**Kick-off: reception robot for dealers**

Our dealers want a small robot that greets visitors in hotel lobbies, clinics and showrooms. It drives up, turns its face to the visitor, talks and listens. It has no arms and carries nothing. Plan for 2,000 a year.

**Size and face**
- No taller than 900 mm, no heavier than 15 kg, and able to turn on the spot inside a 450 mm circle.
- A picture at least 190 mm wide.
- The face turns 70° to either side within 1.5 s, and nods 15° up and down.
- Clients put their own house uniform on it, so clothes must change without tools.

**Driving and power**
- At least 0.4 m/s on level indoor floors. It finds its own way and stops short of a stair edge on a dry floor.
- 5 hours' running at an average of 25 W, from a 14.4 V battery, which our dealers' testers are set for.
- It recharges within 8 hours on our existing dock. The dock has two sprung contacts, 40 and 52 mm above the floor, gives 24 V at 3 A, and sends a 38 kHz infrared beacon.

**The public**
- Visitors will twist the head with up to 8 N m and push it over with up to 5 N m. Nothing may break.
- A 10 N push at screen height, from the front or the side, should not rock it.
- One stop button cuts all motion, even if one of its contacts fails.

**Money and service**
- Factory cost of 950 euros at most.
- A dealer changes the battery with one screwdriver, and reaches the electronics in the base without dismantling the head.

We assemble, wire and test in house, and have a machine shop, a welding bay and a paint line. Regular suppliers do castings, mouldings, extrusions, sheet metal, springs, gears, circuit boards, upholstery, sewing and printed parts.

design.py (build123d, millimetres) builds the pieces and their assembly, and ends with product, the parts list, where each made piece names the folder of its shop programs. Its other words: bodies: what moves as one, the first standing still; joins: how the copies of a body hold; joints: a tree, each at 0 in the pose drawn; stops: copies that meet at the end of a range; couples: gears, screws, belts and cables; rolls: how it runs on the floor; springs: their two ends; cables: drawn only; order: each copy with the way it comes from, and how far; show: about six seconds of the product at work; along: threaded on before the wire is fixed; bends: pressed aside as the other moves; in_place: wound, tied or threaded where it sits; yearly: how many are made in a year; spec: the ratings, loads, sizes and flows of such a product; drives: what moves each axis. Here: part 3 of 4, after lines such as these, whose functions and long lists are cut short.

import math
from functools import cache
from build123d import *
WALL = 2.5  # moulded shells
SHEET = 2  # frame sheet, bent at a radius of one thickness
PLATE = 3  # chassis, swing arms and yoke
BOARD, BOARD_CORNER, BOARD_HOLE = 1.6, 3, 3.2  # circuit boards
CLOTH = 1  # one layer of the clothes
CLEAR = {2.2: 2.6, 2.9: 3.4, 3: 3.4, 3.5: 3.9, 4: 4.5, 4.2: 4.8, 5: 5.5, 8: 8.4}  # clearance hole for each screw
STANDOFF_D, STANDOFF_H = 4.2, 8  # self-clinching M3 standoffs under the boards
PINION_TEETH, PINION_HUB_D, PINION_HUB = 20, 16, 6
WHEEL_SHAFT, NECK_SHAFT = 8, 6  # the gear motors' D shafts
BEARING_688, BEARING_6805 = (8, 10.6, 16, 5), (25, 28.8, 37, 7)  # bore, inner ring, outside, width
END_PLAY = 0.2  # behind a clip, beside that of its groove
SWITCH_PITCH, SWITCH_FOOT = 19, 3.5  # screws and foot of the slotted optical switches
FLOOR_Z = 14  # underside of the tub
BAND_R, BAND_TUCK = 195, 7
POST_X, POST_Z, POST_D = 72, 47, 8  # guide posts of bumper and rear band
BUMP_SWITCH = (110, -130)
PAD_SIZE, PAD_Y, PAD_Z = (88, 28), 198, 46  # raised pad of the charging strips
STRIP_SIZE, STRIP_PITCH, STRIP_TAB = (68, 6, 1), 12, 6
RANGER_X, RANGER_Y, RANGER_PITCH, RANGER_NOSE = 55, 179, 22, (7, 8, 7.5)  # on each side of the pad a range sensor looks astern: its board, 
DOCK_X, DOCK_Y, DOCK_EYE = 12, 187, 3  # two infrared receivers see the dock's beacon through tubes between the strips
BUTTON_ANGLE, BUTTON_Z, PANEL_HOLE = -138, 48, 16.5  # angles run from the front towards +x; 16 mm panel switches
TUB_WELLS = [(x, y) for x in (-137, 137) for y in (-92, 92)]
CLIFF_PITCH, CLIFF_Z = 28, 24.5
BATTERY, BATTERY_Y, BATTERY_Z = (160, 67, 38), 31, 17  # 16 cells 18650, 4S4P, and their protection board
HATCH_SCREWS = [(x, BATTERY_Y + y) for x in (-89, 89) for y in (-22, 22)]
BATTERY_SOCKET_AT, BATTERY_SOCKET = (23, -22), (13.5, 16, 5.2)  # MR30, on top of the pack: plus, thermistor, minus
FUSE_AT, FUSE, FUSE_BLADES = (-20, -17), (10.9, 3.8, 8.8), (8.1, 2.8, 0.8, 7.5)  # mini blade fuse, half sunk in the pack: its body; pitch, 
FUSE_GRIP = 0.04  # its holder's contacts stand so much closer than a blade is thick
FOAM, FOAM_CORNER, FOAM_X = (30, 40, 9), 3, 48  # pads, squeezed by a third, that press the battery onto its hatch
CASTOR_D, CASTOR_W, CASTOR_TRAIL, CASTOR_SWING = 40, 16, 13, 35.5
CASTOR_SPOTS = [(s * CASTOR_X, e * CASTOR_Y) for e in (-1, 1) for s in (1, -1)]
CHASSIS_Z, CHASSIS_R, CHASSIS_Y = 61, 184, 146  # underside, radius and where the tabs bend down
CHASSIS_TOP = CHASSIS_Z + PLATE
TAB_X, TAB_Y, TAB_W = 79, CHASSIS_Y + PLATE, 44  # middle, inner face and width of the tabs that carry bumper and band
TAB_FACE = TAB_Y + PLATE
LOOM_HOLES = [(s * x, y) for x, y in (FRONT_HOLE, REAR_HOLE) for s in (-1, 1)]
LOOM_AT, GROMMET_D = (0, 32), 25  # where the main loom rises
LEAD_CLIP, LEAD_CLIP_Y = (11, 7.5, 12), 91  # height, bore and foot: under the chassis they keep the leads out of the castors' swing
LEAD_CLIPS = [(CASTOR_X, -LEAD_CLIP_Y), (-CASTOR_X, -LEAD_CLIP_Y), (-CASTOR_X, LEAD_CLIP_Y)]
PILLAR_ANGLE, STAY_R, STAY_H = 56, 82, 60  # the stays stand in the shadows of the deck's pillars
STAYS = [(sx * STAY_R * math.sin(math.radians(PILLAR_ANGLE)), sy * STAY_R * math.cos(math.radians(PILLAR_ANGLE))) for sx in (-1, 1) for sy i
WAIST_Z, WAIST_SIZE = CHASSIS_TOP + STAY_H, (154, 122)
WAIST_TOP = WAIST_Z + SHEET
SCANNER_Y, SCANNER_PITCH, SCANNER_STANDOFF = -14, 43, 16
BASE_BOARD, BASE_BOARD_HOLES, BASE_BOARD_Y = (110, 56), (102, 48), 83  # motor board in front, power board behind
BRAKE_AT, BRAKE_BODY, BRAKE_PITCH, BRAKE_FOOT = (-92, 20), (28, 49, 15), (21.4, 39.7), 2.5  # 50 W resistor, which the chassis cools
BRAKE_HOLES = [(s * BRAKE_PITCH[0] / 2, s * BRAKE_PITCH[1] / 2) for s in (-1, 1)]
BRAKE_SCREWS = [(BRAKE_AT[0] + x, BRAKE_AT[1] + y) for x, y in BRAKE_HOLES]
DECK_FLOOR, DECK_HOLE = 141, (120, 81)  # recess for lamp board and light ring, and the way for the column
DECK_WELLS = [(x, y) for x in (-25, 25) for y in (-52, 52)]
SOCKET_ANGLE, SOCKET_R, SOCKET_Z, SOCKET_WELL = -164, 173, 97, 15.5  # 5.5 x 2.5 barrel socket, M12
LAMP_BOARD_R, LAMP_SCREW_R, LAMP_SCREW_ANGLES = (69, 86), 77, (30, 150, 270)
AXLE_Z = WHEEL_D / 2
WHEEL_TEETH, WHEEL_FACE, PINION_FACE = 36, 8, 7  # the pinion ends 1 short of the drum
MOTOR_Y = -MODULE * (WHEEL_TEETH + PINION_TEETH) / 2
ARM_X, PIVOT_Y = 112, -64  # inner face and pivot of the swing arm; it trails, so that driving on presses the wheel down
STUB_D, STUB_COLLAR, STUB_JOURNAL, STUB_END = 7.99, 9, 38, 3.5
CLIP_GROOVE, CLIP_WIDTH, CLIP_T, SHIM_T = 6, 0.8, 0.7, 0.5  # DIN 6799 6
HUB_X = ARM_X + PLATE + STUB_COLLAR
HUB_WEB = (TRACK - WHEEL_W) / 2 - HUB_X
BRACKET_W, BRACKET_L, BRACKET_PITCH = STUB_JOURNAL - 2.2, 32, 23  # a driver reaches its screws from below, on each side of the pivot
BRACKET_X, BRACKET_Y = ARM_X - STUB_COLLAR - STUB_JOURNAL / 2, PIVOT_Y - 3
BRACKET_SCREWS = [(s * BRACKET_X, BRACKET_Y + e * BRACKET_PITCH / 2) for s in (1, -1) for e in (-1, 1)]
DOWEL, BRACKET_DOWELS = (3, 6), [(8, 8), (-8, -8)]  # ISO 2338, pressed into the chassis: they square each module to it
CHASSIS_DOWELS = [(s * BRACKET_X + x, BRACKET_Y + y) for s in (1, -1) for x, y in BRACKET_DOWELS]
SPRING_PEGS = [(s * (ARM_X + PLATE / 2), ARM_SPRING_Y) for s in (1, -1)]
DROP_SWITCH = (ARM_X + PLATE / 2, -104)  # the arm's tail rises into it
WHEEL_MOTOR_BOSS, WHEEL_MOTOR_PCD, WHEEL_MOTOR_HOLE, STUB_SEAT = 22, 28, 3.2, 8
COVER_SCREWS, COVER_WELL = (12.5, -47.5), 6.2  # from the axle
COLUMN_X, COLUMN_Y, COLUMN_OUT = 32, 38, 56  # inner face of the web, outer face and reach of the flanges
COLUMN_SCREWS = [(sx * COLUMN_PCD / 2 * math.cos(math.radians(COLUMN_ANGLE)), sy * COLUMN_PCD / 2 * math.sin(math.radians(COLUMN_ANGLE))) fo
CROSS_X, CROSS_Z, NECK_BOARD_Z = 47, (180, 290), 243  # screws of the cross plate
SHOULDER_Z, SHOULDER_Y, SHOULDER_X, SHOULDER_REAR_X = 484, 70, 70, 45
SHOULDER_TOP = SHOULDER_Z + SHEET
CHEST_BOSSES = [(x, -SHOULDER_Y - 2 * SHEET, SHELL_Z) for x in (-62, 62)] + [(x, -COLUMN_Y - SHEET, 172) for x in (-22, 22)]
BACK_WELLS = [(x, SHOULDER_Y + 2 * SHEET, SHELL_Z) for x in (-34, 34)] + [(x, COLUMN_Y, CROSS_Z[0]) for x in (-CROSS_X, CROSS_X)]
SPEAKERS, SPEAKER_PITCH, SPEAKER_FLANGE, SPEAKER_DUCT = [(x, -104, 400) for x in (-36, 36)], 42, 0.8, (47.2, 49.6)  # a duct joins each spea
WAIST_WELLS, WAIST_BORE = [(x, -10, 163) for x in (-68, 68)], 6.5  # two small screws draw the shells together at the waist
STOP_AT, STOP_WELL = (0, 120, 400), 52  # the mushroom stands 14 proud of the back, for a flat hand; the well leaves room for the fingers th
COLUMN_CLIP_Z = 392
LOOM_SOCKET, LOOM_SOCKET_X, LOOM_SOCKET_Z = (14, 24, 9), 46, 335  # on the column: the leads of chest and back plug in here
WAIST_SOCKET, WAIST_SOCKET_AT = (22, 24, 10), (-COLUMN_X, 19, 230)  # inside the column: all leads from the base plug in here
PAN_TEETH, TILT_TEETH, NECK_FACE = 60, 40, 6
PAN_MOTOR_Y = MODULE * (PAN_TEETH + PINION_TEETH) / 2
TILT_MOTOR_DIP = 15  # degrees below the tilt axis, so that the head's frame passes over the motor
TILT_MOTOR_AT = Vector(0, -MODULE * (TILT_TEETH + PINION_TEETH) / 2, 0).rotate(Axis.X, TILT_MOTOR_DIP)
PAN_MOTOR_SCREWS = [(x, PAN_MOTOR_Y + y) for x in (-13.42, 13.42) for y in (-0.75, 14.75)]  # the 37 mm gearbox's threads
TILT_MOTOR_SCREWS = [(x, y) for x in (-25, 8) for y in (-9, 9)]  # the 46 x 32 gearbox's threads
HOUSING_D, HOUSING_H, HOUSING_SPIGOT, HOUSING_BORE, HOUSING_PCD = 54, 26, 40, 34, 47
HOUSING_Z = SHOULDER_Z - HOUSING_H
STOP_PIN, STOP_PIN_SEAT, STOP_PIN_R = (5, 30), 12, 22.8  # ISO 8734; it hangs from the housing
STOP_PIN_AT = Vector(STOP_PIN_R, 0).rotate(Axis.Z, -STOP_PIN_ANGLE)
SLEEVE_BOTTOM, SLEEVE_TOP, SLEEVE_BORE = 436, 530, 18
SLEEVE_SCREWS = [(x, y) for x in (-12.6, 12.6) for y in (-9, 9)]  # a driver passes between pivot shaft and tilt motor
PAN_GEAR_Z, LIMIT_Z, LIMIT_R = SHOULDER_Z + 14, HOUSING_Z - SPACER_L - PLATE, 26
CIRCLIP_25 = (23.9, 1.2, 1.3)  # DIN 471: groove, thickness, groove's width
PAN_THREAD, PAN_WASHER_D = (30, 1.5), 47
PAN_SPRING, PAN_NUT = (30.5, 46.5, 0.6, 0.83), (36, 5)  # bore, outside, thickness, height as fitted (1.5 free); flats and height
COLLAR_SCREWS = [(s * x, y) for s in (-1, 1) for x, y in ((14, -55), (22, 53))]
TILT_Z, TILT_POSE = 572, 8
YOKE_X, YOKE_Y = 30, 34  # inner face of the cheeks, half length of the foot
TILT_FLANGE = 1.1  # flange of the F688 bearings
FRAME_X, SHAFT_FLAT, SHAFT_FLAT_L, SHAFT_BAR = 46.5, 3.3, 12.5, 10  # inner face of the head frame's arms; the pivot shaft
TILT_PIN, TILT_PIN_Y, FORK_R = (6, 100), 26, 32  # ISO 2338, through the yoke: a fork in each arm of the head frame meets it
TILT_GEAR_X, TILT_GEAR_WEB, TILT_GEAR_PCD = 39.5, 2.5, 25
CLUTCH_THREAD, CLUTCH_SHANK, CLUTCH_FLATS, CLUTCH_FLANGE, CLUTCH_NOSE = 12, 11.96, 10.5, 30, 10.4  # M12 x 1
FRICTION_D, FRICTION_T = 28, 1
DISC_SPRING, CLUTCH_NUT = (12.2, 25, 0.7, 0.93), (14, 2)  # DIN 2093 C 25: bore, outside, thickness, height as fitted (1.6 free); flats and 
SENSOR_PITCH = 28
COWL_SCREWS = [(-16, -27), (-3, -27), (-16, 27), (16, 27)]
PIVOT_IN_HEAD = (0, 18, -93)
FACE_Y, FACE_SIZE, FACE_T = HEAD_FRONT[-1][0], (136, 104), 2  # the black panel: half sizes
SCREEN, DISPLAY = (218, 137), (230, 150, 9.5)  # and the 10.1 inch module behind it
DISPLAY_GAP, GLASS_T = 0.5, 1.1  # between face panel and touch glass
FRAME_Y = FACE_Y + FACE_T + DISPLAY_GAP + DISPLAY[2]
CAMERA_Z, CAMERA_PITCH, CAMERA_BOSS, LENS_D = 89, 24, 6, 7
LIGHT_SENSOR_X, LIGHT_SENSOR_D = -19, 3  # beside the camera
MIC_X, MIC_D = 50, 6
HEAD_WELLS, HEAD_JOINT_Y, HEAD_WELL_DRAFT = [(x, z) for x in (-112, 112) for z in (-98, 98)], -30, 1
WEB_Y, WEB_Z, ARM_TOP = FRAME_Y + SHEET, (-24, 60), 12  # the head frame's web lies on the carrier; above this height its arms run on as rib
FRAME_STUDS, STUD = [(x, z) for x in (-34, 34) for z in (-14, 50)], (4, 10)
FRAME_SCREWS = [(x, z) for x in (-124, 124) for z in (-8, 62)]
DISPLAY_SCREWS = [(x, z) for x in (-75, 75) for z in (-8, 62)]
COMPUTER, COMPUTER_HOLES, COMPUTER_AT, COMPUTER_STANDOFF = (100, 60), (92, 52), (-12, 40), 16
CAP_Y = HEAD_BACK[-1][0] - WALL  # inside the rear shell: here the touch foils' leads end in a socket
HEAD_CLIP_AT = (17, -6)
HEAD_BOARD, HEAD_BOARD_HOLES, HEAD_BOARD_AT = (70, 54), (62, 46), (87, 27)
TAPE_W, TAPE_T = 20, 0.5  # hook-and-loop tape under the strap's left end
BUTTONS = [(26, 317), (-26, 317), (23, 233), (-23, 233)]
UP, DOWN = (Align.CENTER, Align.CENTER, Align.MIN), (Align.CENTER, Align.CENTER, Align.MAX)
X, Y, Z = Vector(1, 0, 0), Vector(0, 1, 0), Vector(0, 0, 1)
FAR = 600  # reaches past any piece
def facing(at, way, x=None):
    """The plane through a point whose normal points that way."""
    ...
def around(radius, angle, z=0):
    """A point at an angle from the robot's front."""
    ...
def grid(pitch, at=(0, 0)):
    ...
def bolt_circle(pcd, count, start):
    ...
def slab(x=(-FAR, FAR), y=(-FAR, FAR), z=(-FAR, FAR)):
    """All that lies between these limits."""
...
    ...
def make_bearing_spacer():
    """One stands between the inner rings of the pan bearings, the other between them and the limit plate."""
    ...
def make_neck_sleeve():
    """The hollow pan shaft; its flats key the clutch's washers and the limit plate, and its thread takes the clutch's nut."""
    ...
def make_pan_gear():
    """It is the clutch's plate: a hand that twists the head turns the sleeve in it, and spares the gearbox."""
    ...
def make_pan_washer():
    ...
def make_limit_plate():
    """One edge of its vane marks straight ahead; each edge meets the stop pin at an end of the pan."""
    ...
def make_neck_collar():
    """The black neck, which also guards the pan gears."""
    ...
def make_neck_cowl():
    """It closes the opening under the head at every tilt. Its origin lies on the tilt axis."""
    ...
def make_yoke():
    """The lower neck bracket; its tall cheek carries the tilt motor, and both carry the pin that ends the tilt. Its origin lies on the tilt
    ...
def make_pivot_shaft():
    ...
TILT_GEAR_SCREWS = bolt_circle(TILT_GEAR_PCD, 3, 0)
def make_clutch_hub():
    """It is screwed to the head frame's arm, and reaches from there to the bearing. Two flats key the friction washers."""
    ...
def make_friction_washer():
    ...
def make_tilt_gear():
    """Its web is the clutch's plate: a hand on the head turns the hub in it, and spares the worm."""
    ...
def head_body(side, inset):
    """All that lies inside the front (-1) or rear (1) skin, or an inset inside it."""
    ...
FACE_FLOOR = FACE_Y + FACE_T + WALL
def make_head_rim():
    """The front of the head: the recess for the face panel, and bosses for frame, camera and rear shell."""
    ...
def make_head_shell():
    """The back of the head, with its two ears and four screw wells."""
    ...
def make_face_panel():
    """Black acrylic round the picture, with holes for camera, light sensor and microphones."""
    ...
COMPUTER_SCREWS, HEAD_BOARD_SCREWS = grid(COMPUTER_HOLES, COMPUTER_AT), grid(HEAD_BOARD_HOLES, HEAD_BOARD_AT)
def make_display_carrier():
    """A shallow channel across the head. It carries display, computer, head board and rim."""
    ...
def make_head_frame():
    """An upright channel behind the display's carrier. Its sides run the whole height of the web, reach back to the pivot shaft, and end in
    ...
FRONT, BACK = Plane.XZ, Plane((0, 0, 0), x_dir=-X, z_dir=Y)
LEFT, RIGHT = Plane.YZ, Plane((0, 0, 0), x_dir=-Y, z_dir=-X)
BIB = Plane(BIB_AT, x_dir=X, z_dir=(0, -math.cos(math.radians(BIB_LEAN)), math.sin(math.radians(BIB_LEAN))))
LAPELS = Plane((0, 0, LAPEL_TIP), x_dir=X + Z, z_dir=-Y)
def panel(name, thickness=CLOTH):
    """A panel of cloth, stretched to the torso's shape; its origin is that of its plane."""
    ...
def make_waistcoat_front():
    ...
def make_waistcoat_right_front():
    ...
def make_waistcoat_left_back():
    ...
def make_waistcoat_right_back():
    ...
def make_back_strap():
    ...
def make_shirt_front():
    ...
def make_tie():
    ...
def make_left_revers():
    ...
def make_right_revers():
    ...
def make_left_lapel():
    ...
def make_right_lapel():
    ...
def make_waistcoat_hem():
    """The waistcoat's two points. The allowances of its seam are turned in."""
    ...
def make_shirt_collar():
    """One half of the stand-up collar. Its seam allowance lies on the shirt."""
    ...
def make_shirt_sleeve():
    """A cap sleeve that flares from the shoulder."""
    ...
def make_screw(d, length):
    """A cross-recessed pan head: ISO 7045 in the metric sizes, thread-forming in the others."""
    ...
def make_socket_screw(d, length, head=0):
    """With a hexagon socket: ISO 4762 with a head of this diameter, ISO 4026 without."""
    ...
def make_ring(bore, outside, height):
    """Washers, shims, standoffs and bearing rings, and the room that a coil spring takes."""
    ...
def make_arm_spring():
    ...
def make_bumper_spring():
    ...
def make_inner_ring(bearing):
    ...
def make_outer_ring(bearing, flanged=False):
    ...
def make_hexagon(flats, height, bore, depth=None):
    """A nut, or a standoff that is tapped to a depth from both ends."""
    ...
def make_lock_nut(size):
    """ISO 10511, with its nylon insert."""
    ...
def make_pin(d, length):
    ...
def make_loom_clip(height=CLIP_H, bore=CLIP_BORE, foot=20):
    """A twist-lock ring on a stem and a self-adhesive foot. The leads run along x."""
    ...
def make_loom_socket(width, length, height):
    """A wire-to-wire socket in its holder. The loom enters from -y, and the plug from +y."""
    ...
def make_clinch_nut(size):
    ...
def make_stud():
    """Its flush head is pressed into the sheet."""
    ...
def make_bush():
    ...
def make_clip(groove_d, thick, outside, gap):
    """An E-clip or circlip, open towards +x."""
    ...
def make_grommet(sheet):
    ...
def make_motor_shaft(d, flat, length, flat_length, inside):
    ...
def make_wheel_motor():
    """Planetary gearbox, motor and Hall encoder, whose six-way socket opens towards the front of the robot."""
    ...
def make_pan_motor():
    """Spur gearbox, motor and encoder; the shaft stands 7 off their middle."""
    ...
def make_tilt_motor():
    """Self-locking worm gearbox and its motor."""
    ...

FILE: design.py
def make_tilt_sensor():
    """A hollow-shaft potentiometer."""
    with BuildPart() as sensor:
        with BuildSketch():
            SlotCenterToCenter(SENSOR_PITCH, 7)
            with GridLocations(SENSOR_PITCH, 0, 2, 1):
                Circle(CLEAR[3] / 2, mode=Mode.SUBTRACT)
        extrude(amount=2)
        add([peg((0, 0, 0), Z, 21.6, 8), slab((-4, 4), (-16, -9), (2, 8))])
        add([peg((0, 0, 0), Z, 18.6, 1.5), peg((0, 0, 0), Z, 10.6, 8)], mode=Mode.SUBTRACT)
    return sensor.part


def make_tilt_sensor_rotor():
    length = FRAME_X - YOKE_X - PLATE
    with BuildPart() as rotor:
        add(peg((0, 0, TILT_FLANGE), Z, 10.4, length - TILT_FLANGE))
        add([flatted(8.04, SHAFT_FLAT + 0.02, (0, length)), peg((0, 0, 0), Z, 8.04, length - SHAFT_FLAT_L + 1)], mode=Mode.SUBTRACT)
    return rotor.part


def make_disc_spring(bore, outside, thick, height):
    """As it is fitted; its outer edge stands on z = 0."""
    with BuildPart() as spring:
        add(turned([(outside / 2, 0), (outside / 2, thick), (bore / 2, height), (bore / 2, height - thick)]))
    return spring.part


CASTOR_AXLE, CASTOR_COLLAR = (CASTOR_TRAIL, 0, CASTOR_D / 2 - CHASSIS_Z), 8


def make_castor_stem():
    with BuildPart() as stem:
        add(make_hexagon(13, CASTOR_COLLAR, 6).translate(-CASTOR_COLLAR * Z))
        add([peg((0, 0, 0), Z, 8, 15), peg((0, 0, 0), -Z, 7, CASTOR_COLLAR + 8), peg((0, 0, -CASTOR_COLLAR + 1.5), -Z, 26, 1.5)])
    return stem.part


def make_castor_hood():
    """The pressed fork, under its ball race."""
    (x, _, z), crown, half = CASTOR_AXLE, -CASTOR_COLLAR - 8, CASTOR_W / 2 + 1
    with BuildPart() as hood:
        with BuildSketch(Plane.XZ):
            Polygon((-10, crown), (x - 5, z - 4), (x + 5, z - 4), (x + 5, z + 4), (10, crown), align=None)
            with Locations((x, z)):
                Circle(3.1, mode=Mode.SUBTRACT)
        extrude(amount=half + 1.5, both=True)
        add(slab(y=(-half, half)), mode=Mode.SUBTRACT)
        add(make_ring(7.2, 30, 8).translate(Z * crown))
    return hood.part


def make_castor_wheels():
    """The rubber-tyred wheel on its axle."""
    side = CASTOR_W / 2
    half = [(CASTOR_D / 2, side - 2), (CASTOR_D / 2 - 2, side), (6, side), (6, side + 0.8), (3, side + 0.8), (3, side + 3), (0, side + 3)]
    with BuildPart() as wheel:
        add(facing(CASTOR_AXLE, Y) * turned([(r, -z) for r, z in half[::-1]] + half))
    return wheel.part


def make_brake_resistor():
    """Wire wound, in a finned aluminium housing with two feet; its tags lie along y."""
    width, length, height = BRAKE_BODY
    with BuildPart() as resistor:
        Box(height - 1, length, height, align=UP)
        chamfer(resistor.edges().filter_by(Axis.Y).group_by(Axis.Z)[-1], 2.5)
        add([slab((0, math.copysign(width / 2, x)), (y - 4.6, y + 4.6), (0, BRAKE_FOOT)) for x, y in BRAKE_HOLES])
        add(peg((0, -length / 2 - 10, height / 2), Y, 2.4, length + 20))
        add([peg((x, y, 0), Z, BOARD_HOLE, BRAKE_FOOT) for x, y in BRAKE_HOLES], mode=Mode.SUBTRACT)
    return resistor.part


def make_range_sensor():
    """Its origin is the board's front; it looks to +z."""
    with BuildPart() as sensor:
        Box(12, RANGER_PITCH + 6, 1, align=DOWN)
        with BuildSketch():
            RectangleRounded(*RANGER_NOSE[:2], 1)
        extrude(amount=RANGER_NOSE[2])
        add(slab((-4, 4), (-3, 3), (-5, -1)))  # four-way socket
        with GridLocations(0, RANGER_PITCH, 1, 2):
            Cylinder(CLEAR[2.2] / 2, 4, mode=Mode.SUBTRACT)
    return sensor.part


def make_dock_receiver():
    """Its lens enters a tube, and looks to +z."""
    with BuildPart() as receiver:
        Cylinder(DOCK_EYE / 2, 3, align=UP)
        fillet(receiver.edges().group_by(Axis.Z)[-1], 1.2)
        Box(5, 5, 3, align=DOWN)
    return receiver.part


def make_optical_switch():
    with BuildPart() as switch:
        Box(25, 6.5, SWITCH_FOOT, align=UP)
        with GridLocations(9, 0, 2, 1):
            Box(4, 6.5, 14, align=UP)
        with GridLocations(SWITCH_PITCH, 0, 2, 1):
            Cylinder(1.6, SWITCH_FOOT, align=UP, mode=Mode.SUBTRACT)
    return switch.part


def make_cliff_sensor():
    with BuildPart() as sensor:
        Box(CLIFF_PITCH + 7, 10, BOARD, align=UP)
        Box(15, 7, 7.5, align=DOWN)  # emitter and receiver
        add(slab((-4, 4), (-1, 5), (BOARD, BOARD + 5)))  # three-way socket, which opens inwards
        with GridLocations(CLIFF_PITCH, 0, 2, 1):
            Cylinder(CLEAR[2.9] / 2, 10, mode=Mode.SUBTRACT)
    return sensor.part


def make_battery():
    with BuildPart() as battery:
        Box(*BATTERY, align=UP)
        fillet(battery.edges().filter_by(Axis.Y), 9)
        with Locations((*BATTERY_SOCKET_AT, BATTERY[2])):
            Box(*BATTERY_SOCKET, align=UP)
        with Locations((*FUSE_AT, BATTERY[2] - FUSE[2] / 2)):
            Box(FUSE[0] + 0.6, FUSE[1] + 0.6, FUSE[2], align=UP, mode=Mode.SUBTRACT)
            with GridLocations(FUSE_BLADES[0], 0, 2, 1):
                Box(FUSE_BLADES[1], FUSE_BLADES[2] - FUSE_GRIP, FUSE_BLADES[3], align=DOWN, mode=Mode.SUBTRACT)
    return battery.part


def make_fuse():
    with BuildPart() as fuse:
        Box(*FUSE, align=UP)
        with GridLocations(FUSE_BLADES[0], 0, 2, 1):
            Box(*FUSE_BLADES[1:], align=DOWN)
    return fuse.part


def make_scanner():
    with BuildPart() as scanner:
        with BuildSketch():
            RectangleRounded(55.6, 55.6, 6)
            with GridLocations(SCANNER_PITCH, SCANNER_PITCH, 2, 2):
                Circle(CLEAR[3] / 2, mode=Mode.SUBTRACT)
        extrude(amount=3)
        add(turned([(0, 3), (26, 3), (26, 22), (23, 23), (22, 39), (20, 41.3), (0, 41.3)]))
        add(slab((-5, 5), (24, 29), (3, 9)))  # five-way socket
    return scanner.part

def make_button_body():
    with BuildPart() as body:
        add(turned([(0, -26), (7, -26), (7, -15), (8, -15), (8, 0), (9, 0), (9, 1.2), (8.2, 2), (6.1, 2), (6.1, -3.1), (0, -3.1)]))
        add([slab((x - 0.25, x + 0.25), (-1.4, 1.4), (-33, -26)) for x in (-4, 0, 4)])
    return body.part


def make_button_cap():
    with BuildPart() as cap:
        add(turned([(0, -0.5), (6, -0.5), (6, 2), (5.7, 2.3), (0, 2.3)]))
    return cap.part


def make_charging_socket():
    with BuildPart() as socket:
        add(turned([(0, -14), (6, -14), (6, 0), (6.9, 0), (6.9, 1.5), (6.4, 2), (3.15, 2), (3.15, -8), (1.2, -8), (1.2, 1), (0, 1)]))
        add([slab((-1.1, 1.1), (y - 0.2, y + 0.2), (-18.5, -14)) for y in (-4, 0, 4)])
    return socket.part


def make_stop_body():
    with BuildPart() as body:
        add(turned([(0, -9.5), (8, -9.5), (8, 0), (10, 0), (10, 4), (9, 5), (6.7, 5), (6.7, 0.2), (0, 0.2)]))
    return body.part


def make_stop_head():
    with BuildPart() as head:
        add(turned([(0, 4.2), (6.55, 4.2), (6.55, 13), (15, 13), (15, 27), (0, 27)]))
        fillet(head.edges().group_by(Axis.Z)[-1].filter_by(GeomType.CIRCLE), 7)
    return head.part


def make_stop_contacts():
    with BuildPart() as contacts:
        add([slab((-10, 10), (-10, 10), (-15.5, -9.5)), slab((-8.7, 8.7), (-8.9, 8.9), (-28, -15.5))])
        add([slab((x - 1.4, x + 1.4), (y - 0.25, y + 0.25), (-34, -28)) for x, y in grid((8.8, 13.3))])
    return contacts.part


def make_speaker():
    """Its origin is the flange's front; the sound goes to +z."""
    with BuildPart() as speaker:
        with BuildSketch():
            RectangleRounded(52, 52, 5)
            with GridLocations(SPEAKER_PITCH, SPEAKER_PITCH, 2, 2):
                Circle(CLEAR[2.9] / 2, mode=Mode.SUBTRACT)
        extrude(amount=-SPEAKER_FLANGE)
        add(turned([(0, -32.8), (19, -32.8), (19, -30), (20, -30), (20, -22), (19, -22), (19, -19), (22, -19), (23.4, -SPEAKER_FLANGE), (23.4, 1.8), (0, 1.8)]))
        add(turned([(0, -11), (8, -14), (19, 1.8), (0, 1.8)]), mode=Mode.SUBTRACT)  # the cone
    return speaker.part


def make_display():
    """Its origin is the middle of its glass's front, which looks to +z."""
    with BuildPart() as display:
        with BuildSketch(Plane.XY.offset(-GLASS_T)):
            RectangleRounded(*DISPLAY[:2], 2)
        extrude(amount=GLASS_T - DISPLAY[2])
        add(slab((-98, -86), (12, 42), (-DISPLAY[2] - 4, -DISPLAY[2])))
        add([peg((x, z, -DISPLAY[2]), Z, 3, 5) for x, z in DISPLAY_SCREWS], mode=Mode.SUBTRACT)
    return display.part


def make_display_glass():
    with BuildPart() as glass:
        with BuildSketch():
            RectangleRounded(*DISPLAY[:2], 2)
        extrude(amount=-GLASS_T)
    return glass.part


def make_computer():
    """A single-board computer with its heat sink and sockets."""
    with BuildPart() as computer:
        add(bare_board(COMPUTER, COMPUTER_HOLES))
        add([slab((-20, 20), (-16, 16), (BOARD, 6))] + [slab((x - 0.6, x + 0.6), (-16, 16), (6, 16)) for x in range(-18, 19, 4)])
        add([slab((x - 6.5, x + 6.5), (22, 30), (BOARD, 8)) for x in (-30, -14, 14, 30)] + [slab((x - 4, x + 4), (-15, 15), (BOARD, 6)) for x in (-45, 45)])
        add([slab((x - 5, x + 5), (-30, -24), (BOARD, 6)) for x in (-30, -12, 12)])
    return computer.part


def make_camera():
    """Its origin is the board's front; the lens looks to +z."""
    with BuildPart() as camera:
        Box(CAMERA_PITCH + 7, 16, 1, align=DOWN)
        add([slab((-6, 6), (-6, 6), (0, CAMERA_BOSS - 1)), peg((0, 0, 0), Z, LENS_D, CAMERA_BOSS + WALL + FACE_T - 0.3), slab((-4, 4), (-7, -3), (-4, -1))])
        with GridLocations(CAMERA_PITCH, 0, 2, 1):
            Cylinder(CLEAR[2.2] / 2, 4, mode=Mode.SUBTRACT)
    return camera.part


def make_microphone():
    with BuildPart() as microphone:
        Cylinder(MIC_D / 2, 2.7, align=UP)
    return microphone.part


def make_light_sensor():
    """Its flange lies on z = 0, and it looks to +z."""
    with BuildPart() as sensor:
        Cylinder(LIGHT_SENSOR_D / 2, WALL + FACE_T - 0.3, align=UP)
        fillet(sensor.edges().group_by(Axis.Z)[-1], 1.2)
        Cylinder(LIGHT_SENSOR_D / 2 + 0.4, 1, align=DOWN)
    return sensor.part


def make_antenna():
    with BuildPart() as antenna:
        Box(50, 10, 0.3, align=UP)
    return antenna.part


def make_touch_foil(x, z):
    """A foil electrode, stuck inside the rear shell."""
    with BuildPart() as foil:
        add(slab(x, (7, 22), z) & head_body(1, WALL))
        add(head_body(1, WALL + 0.3), mode=Mode.SUBTRACT)
    return foil.part


def make_waistcoat_button():
    with BuildPart() as button:
        add(turned([(0, 0), (7, 0), (9, 1.2), (9, 2.4), (7.5, 3), (6, 2.2), (0, 2.2)]))
        with GridLocations(3.4, 3.4, 2, 2):
            Cylinder(0.8, 8, mode=Mode.SUBTRACT)
    return button.part


# ================================================================ places
SIDES, ENDS = (1, -1), (-1, 1)  # the robot's left, then its right; its front, then its rear
HEAD = Pos(0, 0, TILT_Z) * Rot(-TILT_POSE, 0, 0) * Pos(-Vector(PIVOT_IN_HEAD))
HEAD_UP, HEAD_REAR = Z.rotate(Axis.X, -TILT_POSE), Y.rotate(Axis.X, -TILT_POSE)
TILT_PINION_WAY = Z.rotate(Axis.X, TILT_MOTOR_DIP + (TILT_POSE + TILT_MOTOR_DIP) * TILT_TEETH / PINION_TEETH - 180 / PINION_TEETH)  # so that its teeth mesh
TILT_MOTOR_AXIS, CLUTCH = TILT_MOTOR_AT + Z * TILT_Z, Plane((TILT_GEAR_X, 0, TILT_Z), x_dir=HEAD_UP, z_dir=X).location
PAN_PINION_WAY = Y.rotate(Axis.Z, 180 / PINION_TEETH)
BUTTON_WAY, SOCKET_AT = around(1, BUTTON_ANGLE), around(SOCKET_R, SOCKET_ANGLE, SOCKET_Z)
BOARD_Z = CHASSIS_Z + STANDOFF_H


def on(at, way, x=None):
    return facing(at, way, x).location


def outward(x, y, way=1):
    """The same place on both wheel modules; local z points out, or in."""
    return [on((s * x, y, AXLE_Z), s * way * X) for s in SIDES]


def stood(spots, z, way=Z):
    return [on((x, y, z), way) for x, y in spots]


def in_head(spots, y, way=Y):
    return [HEAD * on((x, y, z), way) for x, z in spots]


def on_cloth(x, z, layer):
    """A place on the front of the clothes."""
    r, rise = vase_radius(z, layer * CLOTH), (vase_radius(z + 1) - vase_radius(z - 1)) / 2
    at = Vector(x, -math.sqrt(r * r - x * x), z)
    return Plane(at, z_dir=(at.X / r, at.Y / r, -rise)).location


STUBS = outward(ARM_X + PLATE, 0) + outward(ARM_X, PIVOT_Y, -1)
WHEEL_BEARINGS = [place * Pos(0, 0, z) for place in outward(HUB_X, 0) for z in (0, STUB_JOURNAL - BEARING_688[3])]
PAN_BEARINGS = [Pos(0, 0, HOUSING_Z), Pos(0, 0, SHOULDER_TOP - BEARING_6805[3])]
TILT_BEARINGS = [on((s * (YOKE_X + PLATE + TILT_FLANGE), 0, TILT_Z), -s * X) for s in SIDES]
PINIONS = [place * Rot(0, 0, 180) for place in outward(HUB_X - PINION_HUB, MOTOR_Y)] + [on((0, PAN_MOTOR_Y, PAN_GEAR_Z - PINION_HUB), Z, PAN_PINION_WAY), on(TILT_MOTOR_AXIS + X * (TILT_GEAR_X - PINION_HUB), X, TILT_PINION_WAY)]
SWITCHES = [on((s * x, y, CHASSIS_Z), -Z) for x, y in (BUMP_SWITCH, DROP_SWITCH) for s in SIDES] + [on((COLUMN_X, 0, HOME_Z), -X, Z)]
CASTORS = [Pos(x, y, CHASSIS_Z) * Rot(0, 0, 90) for x, y in CASTOR_SPOTS]
COVERS = outward(ARM_X + PLATE, 0)
BASE_BOARD_SCREWS = [spot for e in ENDS for spot in grid(BASE_BOARD_HOLES, (0, e * BASE_BOARD_Y))]
SCANNER_SCREWS = grid((SCANNER_PITCH, SCANNER_PITCH), (0, SCANNER_Y))
NECK_BOARD = on((0, -COLUMN_Y - STANDOFF_H, NECK_BOARD_Z), -Y)
TILT_MOTOR, TILT_SENSOR = on(TILT_MOTOR_AXIS + X * YOKE_X, X, -Z), on((-YOKE_X - PLATE, 0, TILT_Z), -X)
POWER_BUTTON, STOP = on(around(BAND_R, BUTTON_ANGLE, BUTTON_Z), BUTTON_WAY), on(STOP_AT, Y)
PAN_SPRING_Z = PAN_GEAR_Z - FRICTION_T
LOOM_SOCKETS = [on((-e * LOOM_SOCKET_X, e * COLUMN_Y, LOOM_SOCKET_Z), e * Y, -e * X) for e in ENDS] + [HEAD * on((0, CAP_Y, 0), -Y, -Z)]
SCREEN_PLACE = HEAD * on((0, FACE_Y + FACE_T + DISPLAY_GAP, 0), -Y)

if __name__ == "__main__":
    arm, bracket, stub, hub, tyre, column = make_swing_arm(), make_pivot_bracket(), make_stub_axle(), make_wheel_hub(), make_tyre(), make_column()
    wheel_pinion, neck_pinion, strip, foam, spacer = make_wheel_pinion(), make_neck_pinion(), make_charging_strip(), make_foam_pad(), make_bearing_spacer()
    wheel_motor, wheel_shaft, switch, cliff, speaker = make_wheel_motor(), make_motor_shaft(WHEEL_SHAFT, 7, 20, 15, 7), make_optical_switch(), make_cliff_sensor(), make_speaker()
    castor_stem, castor_hood, castor_wheels, grommet, bush = make_castor_stem(), make_castor_hood(), make_castor_wheels(), make_grommet(PLATE), make_bush()
    collar, sleeve, button, cheek_foil = make_shirt_collar(), make_shirt_sleeve(), make_waistcoat_button(), make_touch_foil((0, FAR), (-10, 10))
    cover, pan_washer = make_gear_cover(), make_pan_washer()
    standoff, set_screw, clip = make_ring(3, STANDOFF_D, STANDOFF_H), make_socket_screw(3, 4), make_clip(CLIP_GROOVE, CLIP_T, 12, 5.3)
    assembly = Compound(children=[
        # base
        Pos(0, 0, CHASSIS_Z) * make_chassis(),  # Chassis-1
        *[p * make_clinch_nut(4) for p in stood(TUB_WELLS + BRACKET_SCREWS, CHASSIS_TOP)],  # Chassis nut
        *[p * make_clinch_nut(4) for p in stood(SPRING_PEGS, CHASSIS_TOP)],  # Peg nut
        *[p * make_pin(*DOWEL) for p in stood(CHASSIS_DOWELS, CHASSIS_TOP, -Z)],  # Bracket dowel
        make_tub(),  # Tub-1
        *[p * make_screw(4, 8) for p in stood(TUB_WELLS, CHASSIS_Z - WALL, -Z)],  # Tub screw
        *[p * cliff for p in CLIFFS],  # Cliff sensor
        *[p * Pos(s * CLIFF_PITCH / 2, 0, BOARD) * make_screw(2.9, 9.5) for p in CLIFFS for s in SIDES],  # Cliff sensor screw
        Pos(0, BATTERY_Y, BATTERY_Z) * make_battery(),  # Battery-1
        Pos(FUSE_AT[0], BATTERY_Y + FUSE_AT[1], BATTERY_Z + BATTERY[2] - FUSE[2] / 2) * make_fuse(),  # Fuse-1
        *[Pos(s * FOAM_X, BATTERY_Y, CHASSIS_Z - FOAM[2]) * foam for s in SIDES],  # Foam pad
        Pos(0, BATTERY_Y, FLOOR_Z) * make_hatch(),  # Hatch-1
        *[p * make_screw(2.9, 9.5) for p in stood(HATCH_SCREWS, FLOOR_Z - WALL, -Z)],  # Hatch screw
        make_bumper(),  # Bumper-1
        *[on((s * POST_X, -TAB_FACE, POST_Z), -Y) * make_bumper_spring() for s in SIDES],  # Bumper spring
        *[on((s * POST_X, -TAB_Y, POST_Z), Y) * make_ring(3.7, 11, 0.8) for s in SIDES],  # Bumper washer
        *[on((s * POST_X, 0.8 - TAB_Y, POST_Z), Y) * make_screw(3.5, 16) for s in SIDES],  # Bumper screw
        make_rear_band(),  # Rear band-1
        *[on((s * POST_X, TAB_Y, POST_Z), -Y) * make_screw(3.5, 16) for s in SIDES],  # Band screw
        *[on((0, PAD_Y, PAD_Z + s * STRIP_PITCH / 2), -Y) * strip for s in SIDES],  # Charging strip
        *[on((s * RANGER_X, RANGER_Y, PAD_Z), Y) * make_range_sensor() for s in SIDES],  # Range sensor
        *[on(Vector(at) - Y, -Y) * make_screw(2.2, 6.5) for at in RANGER_SCREWS],  # Range sensor screw
        *[on((s * DOCK_X, DOCK_Y, PAD_Z), Y) * make_dock_receiver() for s in SIDES],  # Dock receiver
        POWER_BUTTON * make_button_body(),  # Power button-1
        POWER_BUTTON * make_button_cap(),  # Power button cap-1
        POWER_BUTTON * Pos(0, 0, -WALL - 3.2) * make_hexagon(18, 3, 16),  # Power button nut-1
        *[p * castor_stem for p in CASTORS],  # Castor stem
        *[p * castor_hood for p in CASTORS],  # Castor hood
        *[p * castor_wheels for p in CASTORS],  # Castor wheels
        *[p * Pos(0, 0, PLATE) * make_lock_nut(8) for p in CASTORS],  # Castor nut
        *[p * make_loom_clip(*LEAD_CLIP) for p in stood(LEAD_CLIPS, CHASSIS_Z, -Z)],  # Lead clip
        *[p * switch for p in SWITCHES],  # Optical switch
        *[p * on((s * SWITCH_PITCH / 2, 0, -sheet), -Z) * make_screw(3, 12) for p, sheet in zip(SWITCHES, [PLATE] * 4 + [SHEET]) for s in SIDES],  # Switch screw
        *[p * on((s * SWITCH_PITCH / 2, 0, SWITCH_FOOT), Z, Y) * make_lock_nut(3) for p in SWITCHES for s in SIDES],  # Switch nut
        *[p * grommet for p in stood(LOOM_HOLES + [LOOM_AT], CHASSIS_Z)],  # Grommet
        Pos(*LOOM_AT, WAIST_Z) * make_grommet(SHEET),  # Waist grommet-1
        *[p * standoff for p in stood(BASE_BOARD_SCREWS, CHASSIS_Z)],  # Base standoff
        *[p * make_insulating_sheet() for p in stood([(0, e * BASE_BOARD_Y) for e in ENDS], CHASSIS_TOP) + [NECK_BOARD * Pos(0, 0, SHEET - STANDOFF_H)]],  # Insulating sheet
        Pos(0, -BASE_BOARD_Y, BOARD_Z) * make_motor_board(),  # Motor board-1
        Pos(0, BASE_BOARD_Y, BOARD_Z) * make_power_board(),  # Power board-1
        *[p * make_screw(3, 6) for p in stood(BASE_BOARD_SCREWS, BOARD_Z + BOARD)],  # Base board screw
        *[p * make_clinch_nut(3) for p in stood(BRAKE_SCREWS, CHASSIS_Z, -Z)],  # Resistor nut
        Pos(*BRAKE_AT, CHASSIS_TOP) * make_brake_resistor(),  # Brake resistor-1
        *[p * make_screw(3, 8) for p in stood(BRAKE_SCREWS, CHASSIS_TOP + BRAKE_FOOT)],  # Resistor screw
        *[p * make_ring(3, STANDOFF_D, SCANNER_STANDOFF) for p in stood(SCANNER_SCREWS, CHASSIS_Z)],  # Scanner standoff
        Pos(0, SCANNER_Y, CHASSIS_Z + SCANNER_STANDOFF) * make_scanner(),  # Laser scanner-1
        *[p * make_screw(3, 8) for p in stood(SCANNER_SCREWS, CHASSIS_Z + SCANNER_STANDOFF + 3)],  # Scanner screw
        *[p * make_hexagon(7, STAY_H, 4, 10) for p in stood(STAYS, CHASSIS_TOP)],  # Stay
        *[p * make_screw(4, 8) for p in stood(STAYS, CHASSIS_Z, -Z) + stood(STAYS, WAIST_TOP)],  # Stay screw
        Pos(0, 0, WAIST_Z) * make_waist_plate(),  # Waist plate-1
        *[p * make_clinch_nut(4) for p in stood(DECK_WELLS, WAIST_Z, -Z)],  # Deck nut
        make_deck(),  # Deck-1
        *[p * make_screw(4, 8) for p in stood(DECK_WELLS, WAIST_TOP + WALL)],  # Deck screw
        make_scanner_window(),  # Scanner window-1
        Pos(SOCKET_AT) * make_charging_socket(),  # Charging socket-1
        Pos(SOCKET_AT - Z * (WALL + 4.3)) * Rot(0, 0, SOCKET_ANGLE) * make_hexagon(14, 4.3, 12),  # Charging socket nut-1
        Pos(0, 0, DECK_FLOOR) * make_lamp_board(),  # Lamp board-1
        *[p * make_screw(2.9, 9.5) for p in stood(bolt_circle(2 * LAMP_SCREW_R, 3, LAMP_SCREW_ANGLES[0]), DECK_FLOOR + BOARD)],  # Lamp board screw
        make_light_ring(),  # Light ring-1
        # wheel modules
        *[on((s * (ARM_X + PLATE / 2) - PLATE / 2, 0, AXLE_Z), X) * arm for s in SIDES],  # Swing arm
        *[Pos(s * BRACKET_X, BRACKET_Y, CHASSIS_Z) * bracket for s in SIDES],  # Pivot bracket
        *[p * make_screw(4, 8) for p in stood(BRACKET_SCREWS, CHASSIS_Z - SHEET, -Z)],  # Bracket screw
        *[on((s * BRACKET_X + e * BRACKET_W / 2, PIVOT_Y, AXLE_Z), e * X) * bush for s in SIDES for e in ENDS],  # Pivot bush
        *[p * stub for p in STUBS],  # Stub axle
        *[p * on((0, 0, -PLATE), -Z) * make_ring(5.3, 10, 1) for p in STUBS],  # Axle washer
        *[p * on((0, 0, -PLATE - 1), -Z) * make_screw(5, 10) for p in STUBS],  # Axle screw
        *[p * Pos(0, 0, STUB_COLLAR + STUB_JOURNAL) * make_ring(8.05, 10.5, SHIM_T) for p in STUBS],  # Axle shim
        *[p * Pos(0, 0, STUB_GROOVE) * Rot(0, 0, 180) * clip for p in STUBS],  # Axle clip
        *[p * wheel_motor for p in outward(ARM_X, MOTOR_Y)],  # Wheel motor
        *[p * Rot(0, 0, 180) * wheel_shaft for p in outward(ARM_X, MOTOR_Y)],  # Wheel motor shaft
        *[p * Pos(x, y, PLATE) * make_screw(3, 8) for p in outward(ARM_X, MOTOR_Y) for x, y in bolt_circle(WHEEL_MOTOR_PCD, 4, 45)],  # Wheel motor screw
        *[p * wheel_pinion for p in PINIONS[:2]],  # Wheel pinion
        *[p * on((flat + 4, 0, PINION_HUB / 2), X) * set_screw for p, flat in zip(PINIONS, (3, 3, 2.5, 2.5))],  # Set screw
        *[p * cover for p in COVERS],  # Gear cover
        *[p * Pos(x, 0, WALL) * make_screw(3, 5) for p in COVERS for x in COVER_SCREWS],  # Cover screw
        *[p * Rot(0, 0, 180 / WHEEL_TEETH) * hub for p in outward(HUB_X, 0)],  # Wheel hub
        *[p * tyre for p in outward(HUB_X + HUB_WEB, 0)],  # Tyre
        *[p * make_inner_ring(BEARING_688) for p in WHEEL_BEARINGS],  # Wheel bearing inner
        *[p * make_outer_ring(BEARING_688) for p in WHEEL_BEARINGS],  # Wheel bearing outer
        *[p * make_arm_spring() for p in stood(SPRING_PEGS, CHASSIS_Z, -Z)],  # Arm spring
        *[p * make_socket_screw(4, 6, 7) for p in stood(SPRING_PEGS, CHASSIS_Z, -Z)],  # Spring peg
        # torso
        *[Pos(0, 0, WAIST_TOP) * Rot(0, 0, turn) * column for turn in (0, 180)],  # Column
        *[p * make_clinch_nut(5) for p in stood(COLUMN_SCREWS, WAIST_Z, -Z) + stood(COLUMN_SCREWS, SHOULDER_Z - SHEET, -Z)],  # Column nut
        *[p * make_screw(5, 8) for p in stood(COLUMN_SCREWS, WAIST_TOP + SHEET) + stood(COLUMN_SCREWS, SHOULDER_TOP)],  # Column screw
        *[on((s * CROSS_X, e * (COLUMN_Y - SHEET), z), -e * Y) * make_clinch_nut(4) for e, z in ((-1, CROSS_Z[0]), (-1, CROSS_Z[1]), (1, CROSS_Z[0])) for s in SIDES],  # Flange nut
        on((0, -COLUMN_Y, 0), -Y) * make_cross_plate(),  # Cross plate-1
        *[on((s * CROSS_X, -COLUMN_Y - SHEET, z), -Y) * make_screw(4, 8) for z in CROSS_Z for s in SIDES],  # Cross plate screw
        *[NECK_BOARD * Pos(x, y, -STANDOFF_H) * standoff for x, y in grid(BASE_BOARD_HOLES)],  # Neck standoff
        NECK_BOARD * make_neck_board(),  # Neck board-1
        *[NECK_BOARD * Pos(x, y, BOARD) * make_screw(3, 6) for x, y in grid(BASE_BOARD_HOLES)],  # Neck board screw
        Pos(0, 0, SHOULDER_Z) * make_shoulder_plate(),  # Shoulder plate-1
        *[on(Vector(at) - Y * SHEET, -Y) * make_clinch_nut(4) for at in BACK_WELLS[:2]],  # Shoulder nut
        *[p * make_loom_clip() for p in (on((-COLUMN_X, 0, COLUMN_CLIP_Z), X, Z), *in_head([HEAD_CLIP_AT], WEB_Y + SHEET))],  # Loom clip
        *[p * make_loom_socket(*LOOM_SOCKET) for p in LOOM_SOCKETS],  # Loom socket
        on(WAIST_SOCKET_AT, X, -Y) * make_loom_socket(*WAIST_SOCKET),  # Waist socket-1
        make_chest_shell(),  # Chest shell-1
        *[on(Vector(at) + Y * SHEET, Y) * make_screw(4.2, 16) for at in CHEST_BOSSES],  # Chest screw
        *[on(at, -Y) * speaker for at in SPEAKERS],  # Speaker
        *[on(Vector(at) + Y * SPEAKER_FLANGE, Y) * make_screw(2.9, 9.5) for at in SPEAKER_SCREWS],  # Speaker screw
        make_back_shell(),  # Back shell-1
        *[on(Vector(at) + Y * WALL, Y) * make_screw(4, 8) for at in BACK_WELLS],  # Back screw
        *[on(Vector(at) + Y * WALL, Y) * make_screw(2.9, 9.5) for at in WAIST_WELLS],  # Waist screw
        STOP * make_stop_body(),  # Stop button-1
        STOP * make_stop_head(),  # Stop button head-1
        STOP * Pos(0, 0, -WALL - 4) * make_ring(16, 20, 4),  # Stop button nut-1
        STOP * make_stop_contacts(),  # Stop button contacts-1
        # neck
        Pos(0, 0, HOUSING_Z) * make_bearing_housing(),  # Bearing housing-1
        *[p * make_screw(3, 8) for p in stood(bolt_circle(HOUSING_PCD, 4, 45), SHOULDER_TOP)],  # Housing screw
        *[p * make_inner_ring(BEARING_6805) for p in PAN_BEARINGS],  # Pan bearing inner
        *[p * make_outer_ring(BEARING_6805) for p in PAN_BEARINGS],  # Pan bearing outer
        Pos(STOP_PIN_AT + Z * (HOUSING_Z + STOP_PIN_SEAT - STOP_PIN[1])) * make_pin(*STOP_PIN),  # Stop pin-1
        *[Pos(0, 0, z) * spacer for z in (HOUSING_Z + BEARING_6805[3], LIMIT_Z + PLATE)],  # Bearing spacer
        make_neck_sleeve(),  # Neck sleeve-1
        Pos(0, 0, PAN_GEAR_Z) * make_pan_gear(),  # Pan gear-1
        *[Pos(0, 0, z) * pan_washer for z in (PAN_GEAR_Z + NECK_FACE, PAN_SPRING_Z)],  # Pan washer
        *[on((0, 0, PAN_SPRING_Z - k * PAN_SPRING[2]), -Z) * make_disc_spring(*PAN_SPRING) for k in (0, 1)],  # Pan spring
        on((0, 0, PAN_SPRING_Z - PAN_SPRING[2] - PAN_SPRING[3]), -Z) * make_hexagon(*PAN_NUT, PAN_THREAD[0]),  # Pan nut-1
        Pos(0, 0, LIMIT_Z) * make_limit_plate(),  # Limit plate-1
        Pos(0, 0, LIMIT_Z - END_PLAY - CIRCLIP_25[1]) * make_clip(*CIRCLIP_25[:2], 30, 4.2),  # Sleeve circlip-1
        Pos(0, PAN_MOTOR_Y, SHOULDER_Z) * make_pan_motor(),  # Pan motor-1
        on((0, PAN_MOTOR_Y, SHOULDER_Z), Z, PAN_PINION_WAY) * make_motor_shaft(NECK_SHAFT, 5.5, 21, 12, 5.9),  # Pan motor shaft-1
        *[p * make_screw(3, 5) for p in stood(PAN_MOTOR_SCREWS, SHOULDER_TOP)],  # Pan motor screw
        *[p * neck_pinion for p in PINIONS[2:]],  # Neck pinion
        make_neck_collar(),  # Neck collar-1
        *[p * make_screw(2.9, 9.5) for p in stood(COLLAR_SCREWS, SHOULDER_Z, -Z)],  # Collar screw
        Pos(0, 0, TILT_Z) * make_neck_cowl(),  # Neck cowl-1
        *[p * make_screw(2.9, 9.5) for p in stood(COWL_SCREWS, SLEEVE_TOP + PLATE)],  # Cowl screw
        Pos(0, 0, TILT_Z) * make_yoke(),  # Yoke-1
        *[p * make_screw(4, 10) for p in stood(SLEEVE_SCREWS, SLEEVE_TOP + PLATE)],  # Yoke screw
        *[p * make_inner_ring(BEARING_688) for p in TILT_BEARINGS],  # Tilt bearing inner
        *[p * make_outer_ring(BEARING_688, True) for p in TILT_BEARINGS],  # Tilt bearing outer
        on((0, 0, TILT_Z), X, HEAD_UP) * make_pivot_shaft(),  # Pivot shaft-1

        on((-TILT_PIN[1] / 2, TILT_PIN_Y, TILT_Z), X) * make_pin(*TILT_PIN),  # Tilt pin-1
        CLUTCH * make_clutch_hub(),  # Clutch hub-1
        CLUTCH * make_tilt_gear(),  # Tilt gear-1
        *[CLUTCH * Pos(0, 0, z) * make_friction_washer() for z in (TILT_GEAR_WEB, -FRICTION_T)],  # Friction washer
        CLUTCH * on((0, 0, -FRICTION_T), -Z) * make_disc_spring(*DISC_SPRING),  # Disc spring-1
        CLUTCH * on((0, 0, -FRICTION_T - DISC_SPRING[3]), -Z) * make_hexagon(*CLUTCH_NUT, CLUTCH_THREAD),  # Clutch nut-1
        TILT_MOTOR * make_tilt_motor(),  # Tilt motor-1
        on(TILT_MOTOR.position, X, TILT_PINION_WAY) * make_motor_shaft(NECK_SHAFT, 5.5, 14, 11, 20),  # Tilt motor shaft-1
        *[TILT_MOTOR * Pos(x, y, PLATE) * make_screw(3, 6) for x, y in TILT_MOTOR_SCREWS],  # Tilt motor screw
        TILT_SENSOR * make_tilt_sensor(),  # Tilt sensor-1
        on((-YOKE_X - PLATE, 0, TILT_Z), -X, HEAD_UP) * make_tilt_sensor_rotor(),  # Tilt sensor rotor-1
        *[TILT_SENSOR * Pos(s * SENSOR_PITCH / 2, 0, 2) * make_screw(3, 5) for s in SIDES],  # Tilt sensor screw
        # head
        HEAD * make_head_frame(),  # Head frame-1
        HEAD * make_display_carrier(),  # Display carrier-1
        *[p * make_stud() for p in in_head(FRAME_STUDS, FRAME_Y)],  # Frame stud
        *[p * make_lock_nut(4) for p in in_head(FRAME_STUDS, WEB_Y + SHEET)],  # Frame nut
        *[on((s * (FRAME_X + SHEET), 0, TILT_Z), s * X) * make_screw(4, 8) for s in SIDES],  # Pivot screw
        *[on((FRAME_X + SHEET, 0, TILT_Z), X, HEAD_UP) * Pos(x, y) * make_screw(3, 5) for x, y in TILT_GEAR_SCREWS],  # Tilt gear screw
        HEAD * make_head_rim(),  # Head rim-1
        *[p * make_screw(2.9, 9.5) for p in in_head(FRAME_SCREWS, FRAME_Y + SHEET)],  # Frame screw
        HEAD * make_head_shell(),  # Head shell-1
        *[p * make_screw(3.5, 16) for p in in_head(HEAD_WELLS, HEAD_JOINT_Y + WALL)],  # Head screw
        SCREEN_PLACE * Pos(0, 0, DISPLAY_GAP) * make_face_panel(),  # Face panel-1
        SCREEN_PLACE * make_display(),  # Display-1
        SCREEN_PLACE * make_display_glass(),  # Display glass-1
        *[p * make_screw(3, 6) for p in in_head(DISPLAY_SCREWS, FRAME_Y + SHEET)],  # Display screw
        *[p * standoff for p in in_head(HEAD_BOARD_SCREWS, FRAME_Y)],  # Head standoff
        *[p * make_ring(3, STANDOFF_D, COMPUTER_STANDOFF) for p in in_head(COMPUTER_SCREWS, FRAME_Y)],  # Computer standoff
        in_head([COMPUTER_AT], FRAME_Y + COMPUTER_STANDOFF)[0] * make_computer(),  # Computer-1
        in_head([HEAD_BOARD_AT], FRAME_Y + STANDOFF_H)[0] * make_head_board(),  # Head board-1
        *[p * make_screw(3, 6) for p in in_head(COMPUTER_SCREWS, FRAME_Y + COMPUTER_STANDOFF + BOARD) + in_head(HEAD_BOARD_SCREWS, FRAME_Y + STANDOFF_H + BOARD)],  # Head board screw
        in_head([(0, CAMERA_Z)], FACE_FLOOR + CAMERA_BOSS, -Y)[0] * make_camera(),  # Camera-1
        *[p * make_screw(2.2, 6.5) for p in in_head([(s * CAMERA_PITCH / 2, CAMERA_Z) for s in SIDES], FACE_FLOOR + CAMERA_BOSS + 1)],  # Camera screw
        *[p * make_microphone() for p in in_head([(s * MIC_X, CAMERA_Z) for s in SIDES], FACE_FLOOR)],  # Microphone
        in_head([(LIGHT_SENSOR_X, CAMERA_Z)], FACE_FLOOR, -Y)[0] * make_light_sensor(),  # Light sensor-1
        in_head([(-60, -85)], FACE_FLOOR)[0] * make_antenna(),  # Antenna-1
        HEAD * make_touch_foil((-30, 30), (0, FAR)),  # Crown foil-1
        *[HEAD * Rot(0, turn, 0) * cheek_foil for turn in (0, 180)],  # Cheek foil
        # clothes
        FRONT.location * make_waistcoat_front(),  # Waistcoat front-1
        FRONT.location * make_waistcoat_right_front(),  # Waistcoat right front-1
        LEFT.location * make_waistcoat_left_back(),  # Waistcoat left back-1
        RIGHT.location * make_waistcoat_right_back(),  # Waistcoat right back-1
        BACK.location * make_back_strap(),  # Back strap-1
        BACK.location * panel("hook tape", TAPE_T),  # Hook tape-1
        BACK.location * panel("loop tape", TAPE_T),  # Loop tape-1
        make_waistcoat_hem(),  # Waistcoat hem-1
        BIB.location * make_shirt_front(),  # Shirt front-1
        FRONT.location * make_tie(),  # Tie-1
        FRONT.location * make_left_revers(),  # Left revers-1
        FRONT.location * make_right_revers(),  # Right revers-1
        LAPELS.location * make_left_lapel(),  # Left lapel-1
        LAPELS.location * make_right_lapel(),  # Right lapel-1
        *[Rot(0, 0, turn) * collar for turn in (0, 180)],  # Shirt collar
        *[Rot(0, 0, turn) * sleeve for turn in (0, 180)],  # Shirt sleeve
        *[on_cloth(x, z, 2) * button for x, z in BUTTONS],  # Waistcoat button
    ])


# ================================================================ the product
def copies(name, *numbers):
    """Names of copies: those numbered, or those in the range if one is given."""
    return [f"{name}-{n}" for n in (numbers[0] if numbers and isinstance(numbers[0], range) else numbers or (1,))]


def every(name, count):
    return copies(name, range(1, count + 1))


def put(names, way, travel):
    return {"put": [names] if isinstance(names, str) else names, "from": list(way), "travel": travel}


def group(name, *steps):
    return {"group": name, "steps": [{"put": step} if isinstance(step, list) else step for step in steps]}


def made(name, material, finish, **more):
    return {name: {"folder": name.lower().replace(" ", "_"), "material": material, "finish": finish, **more}}


def unit(bought, material, finish, grams, threads=(), **more):
    return {"bought": bought, "material": material, "finish": finish, "grams": grams, **({"threads": list(threads)} if threads else {}), **more}


def thread(d, pitch, start, length, male=False):
    return {"male": male, "d": d, "pitch": pitch, "from": list(start), "to": list(Vector(start) + Z * length)}


WHITE, BLACK, BLUE = "#f2f2f0 plastic", "#1b1c1e plastic", "#14246b fabric"
STANDARD = {
    "ISO7045 M3x5": ["Pan motor screw", "Tilt sensor screw", "Tilt gear screw", "Cover screw"],
    "ISO7045 M3x6": ["Base board screw", "Neck board screw", "Head board screw", "Tilt motor screw", "Display screw"],
    "ISO7045 M3x8": ["Scanner screw", "Wheel motor screw", "Housing screw", "Resistor screw"],
    "ISO7045 M3x12": ["Switch screw"],
    "ISO7045 M4x8": ["Tub screw", "Bracket screw", "Stay screw", "Deck screw", "Cross plate screw", "Back screw", "Pivot screw"],
    "ISO7045 M4x10": ["Yoke screw"],
    "ISO7045 M5x8": ["Column screw"],
    "ISO7045 M5x10": ["Axle screw"],
    "TAPPING 2.2x6.5": ["Camera screw", "Range sensor screw"],
    "TAPPING 2.9x9.5": ["Cliff sensor screw", "Hatch screw", "Lamp board screw", "Speaker screw", "Waist screw", "Collar screw", "Cowl screw", "Frame screw"],
    "TAPPING 3.5x16": ["Bumper screw", "Band screw", "Head screw"],
    "TAPPING 4.2x16": ["Chest screw"],
    "ISO4762 M4x6": ["Spring peg"],
    "ISO2338 3x6": ["Bracket dowel"],
    "ISO2338 6x100": ["Tilt pin"],
    "ISO4026 M3x4": ["Set screw"],
    "ISO10511 M3": ["Switch nut"],
    "ISO10511 M4": ["Frame nut"],
    "ISO7040 M8": ["Castor nut"],
    "ISO7089 M5": ["Axle washer"],
    "DIN6799 6": ["Axle clip"],
    "CLINCH M3": ["Resistor nut"],
    "CLINCH M4": ["Chassis nut", "Peg nut", "Deck nut", "Flange nut", "Shoulder nut"],
    "CLINCH M5": ["Column nut"],
    "STANDOFF M3x8": ["Base standoff", "Neck standoff", "Head standoff"],
    "STANDOFF M3x16": ["Scanner standoff", "Computer standoff"],
    "STUD M4x10": ["Frame stud"],
    "BEARING 688": ["Wheel bearing inner", "Wheel bearing outer"],
    "BEARING 6805": ["Pan bearing inner", "Pan bearing outer"],
}
WHEEL_MOTOR = "wheel gear motor, planetary, 36 mm, 12 V 2.3 A, 200 rpm, 0.9 N m, with Hall encoder"
PAN_MOTOR = "spur gear motor, 37 mm, 12 V 0.6 A, 35 rpm, 0.7 N m, with Hall encoder"
WORM_MOTOR = "self-locking worm gear motor, 12 V 0.5 A, 10 rpm, 1 N m, 6 mm D shaft"
BATTERY_PACK = "lithium-ion battery pack 14.4 V 10.4 Ah, 4S4P 18650, with protection board, thermistor, 10 A mini blade fuse and three-pole MR30 socket"
CASTOR = "swivel castor, rubber 40 x 16, M8 x 15 stem, 25 kg"
PUSH_BUTTON = "latching push button switch, stainless, for a 16 mm hole, 3 A"
STOP_BUTTON = "emergency stop switch for a 16 mm hole, twist to release, 2 NC"
BARREL_SOCKET = "DC charging socket 5.5 x 2.5 with M12 nut, 5 A"
TOUCH_DISPLAY = "10.1 inch touch display module 1280 x 800, 5 V 3 W"
POTENTIOMETER = "hollow-shaft potentiometer 10k, 8 mm D bore"
FLANGED_BEARING = "flanged ball bearing F688 8 x 16 x 5"
HOOK_AND_LOOP = "sew-on hook-and-loop tape, low profile, 20 x 50"

pieces = {
    **made("Chassis", "mild steel S235", "zinc steel"),
    **made("Waist plate", "mild steel S235", "zinc steel"),
    **made("Shoulder plate", "mild steel S235", "zinc steel"),
    **made("Swing arm", "structural steel S355", "zinc steel"),
    **made("Pivot bracket", "mild steel S235", "zinc steel"),
    **made("Column", "mild steel S235", "zinc steel"),
    **made("Cross plate", "mild steel S235", "zinc steel"),
    **made("Yoke", "aluminium 5052-H32", "aluminium"),
    **made("Head frame", "aluminium 5052-H32", "aluminium"),
    **made("Display carrier", "aluminium 5052-H32", "aluminium"),
    **made("Charging strip", "brass C260", "nickel", set=True),
    **made("Face panel", "acrylic", "#08080a plastic"),
    **made("Insulating sheet", "PET", "black plastic"),
    **made("Foam pad", "foam", "dark grey foam"),
    **made("Tub", "ABS", BLACK),
    **made("Hatch", "ABS", BLACK),
    **made("Bumper", "ABS", BLACK),
    **made("Rear band", "ABS", BLACK),
    **made("Neck collar", "ABS", BLACK),
    **made("Neck cowl", "ABS", BLACK),
    **made("Deck", "ABS", WHITE),
    **made("Chest shell", "ABS", WHITE),
    **made("Back shell", "ABS", WHITE),
    **made("Head rim", "ABS", WHITE),
    **made("Head shell", "ABS", WHITE),
    **made("Light ring", "PC", "#5fe08c plastic"),
    **made("Scanner window", "PC", "#101012 plastic"),
    **made("Wheel hub", "PA6-GF30", "grey plastic"),
    **made("Gear cover", "PA6-GF30", "grey plastic"),
    **made("Tyre", "rubber NR", "black rubber"),
    **made("Pan gear", "free-cutting steel 11SMnPb30", "blackened steel"),
    **made("Tilt gear", "free-cutting steel 11SMnPb30", "blackened steel"),
    **made("Clutch hub", "free-cutting steel 11SMnPb30", "blackened steel"),
    **made("Friction washer", "phosphor bronze", "bronze"),
    **made("Pan washer", "phosphor bronze", "bronze"),
    **made("Limit plate", "mild steel S235", "zinc steel"),
    **made("Wheel pinion", "brass C360", "brass"),
    **made("Neck pinion", "brass C360", "brass"),
    **made("Stub axle", "free-cutting steel 11SMnPb30", "blackened steel"),
    **made("Pivot shaft", "free-cutting steel 11SMnPb30", "blackened steel"),
    **made("Bearing housing", "aluminium 6061-T6", "aluminium"),
    **made("Bearing spacer", "aluminium 6061-T6", "aluminium"),
    **made("Neck sleeve", "aluminium 6061-T6", "aluminium"),
    **made("Arm spring", "stainless steel 304", "stainless steel"),
    **made("Bumper spring", "stainless steel 304", "stainless steel"),
    **made("Power board", "FR4", "green plastic"),
    **made("Motor board", "FR4", "green plastic"),
    **made("Neck board", "FR4", "green plastic"),
    **made("Head board", "FR4", "green plastic"),
    **made("Lamp board", "FR4", "white plastic"),
    **made("Waistcoat front", "fabric", BLUE),
    **made("Waistcoat right front", "fabric", BLUE),
    **made("Waistcoat left back", "fabric", BLUE),
    **made("Waistcoat right back", "fabric", BLUE),
    **made("Waistcoat hem", "fabric", BLUE),
    **made("Back strap", "fabric", BLUE),
    **made("Shirt front", "fabric", "#dcdde0 fabric"),
    **made("Shirt collar", "fabric", "#dcdde0 fabric"),
    **made("Shirt sleeve", "fabric", "#dcdde0 fabric"),
    **made("Tie", "fabric", "#121214 fabric"),
    **made("Left revers", "fabric", "#121214 fabric"),
    **made("Right revers", "fabric", "#121214 fabric"),
    **made("Left lapel", "fabric", "#121214 fabric"),
    **made("Right lapel", "fabric", "#121214 fabric"),
    **{name: {"bought": size} for size, names in STANDARD.items() for name in names},
    "Wheel motor": unit(WHEEL_MOTOR, "steel", "zinc steel", 385, [thread(3, 0.5, (x, y, 0), -7) for x, y in bolt_circle(WHEEL_MOTOR_PCD, 4, 45)]),
    "Wheel motor shaft": unit(WHEEL_MOTOR, "steel C45", "steel", 11),
    "Pan motor": unit(PAN_MOTOR, "steel", "zinc steel", 175, [thread(3, 0.5, (x, y - PAN_MOTOR_Y, 0), -3.6) for x, y in PAN_MOTOR_SCREWS]),
    "Pan motor shaft": unit(PAN_MOTOR, "steel", "steel", 7),
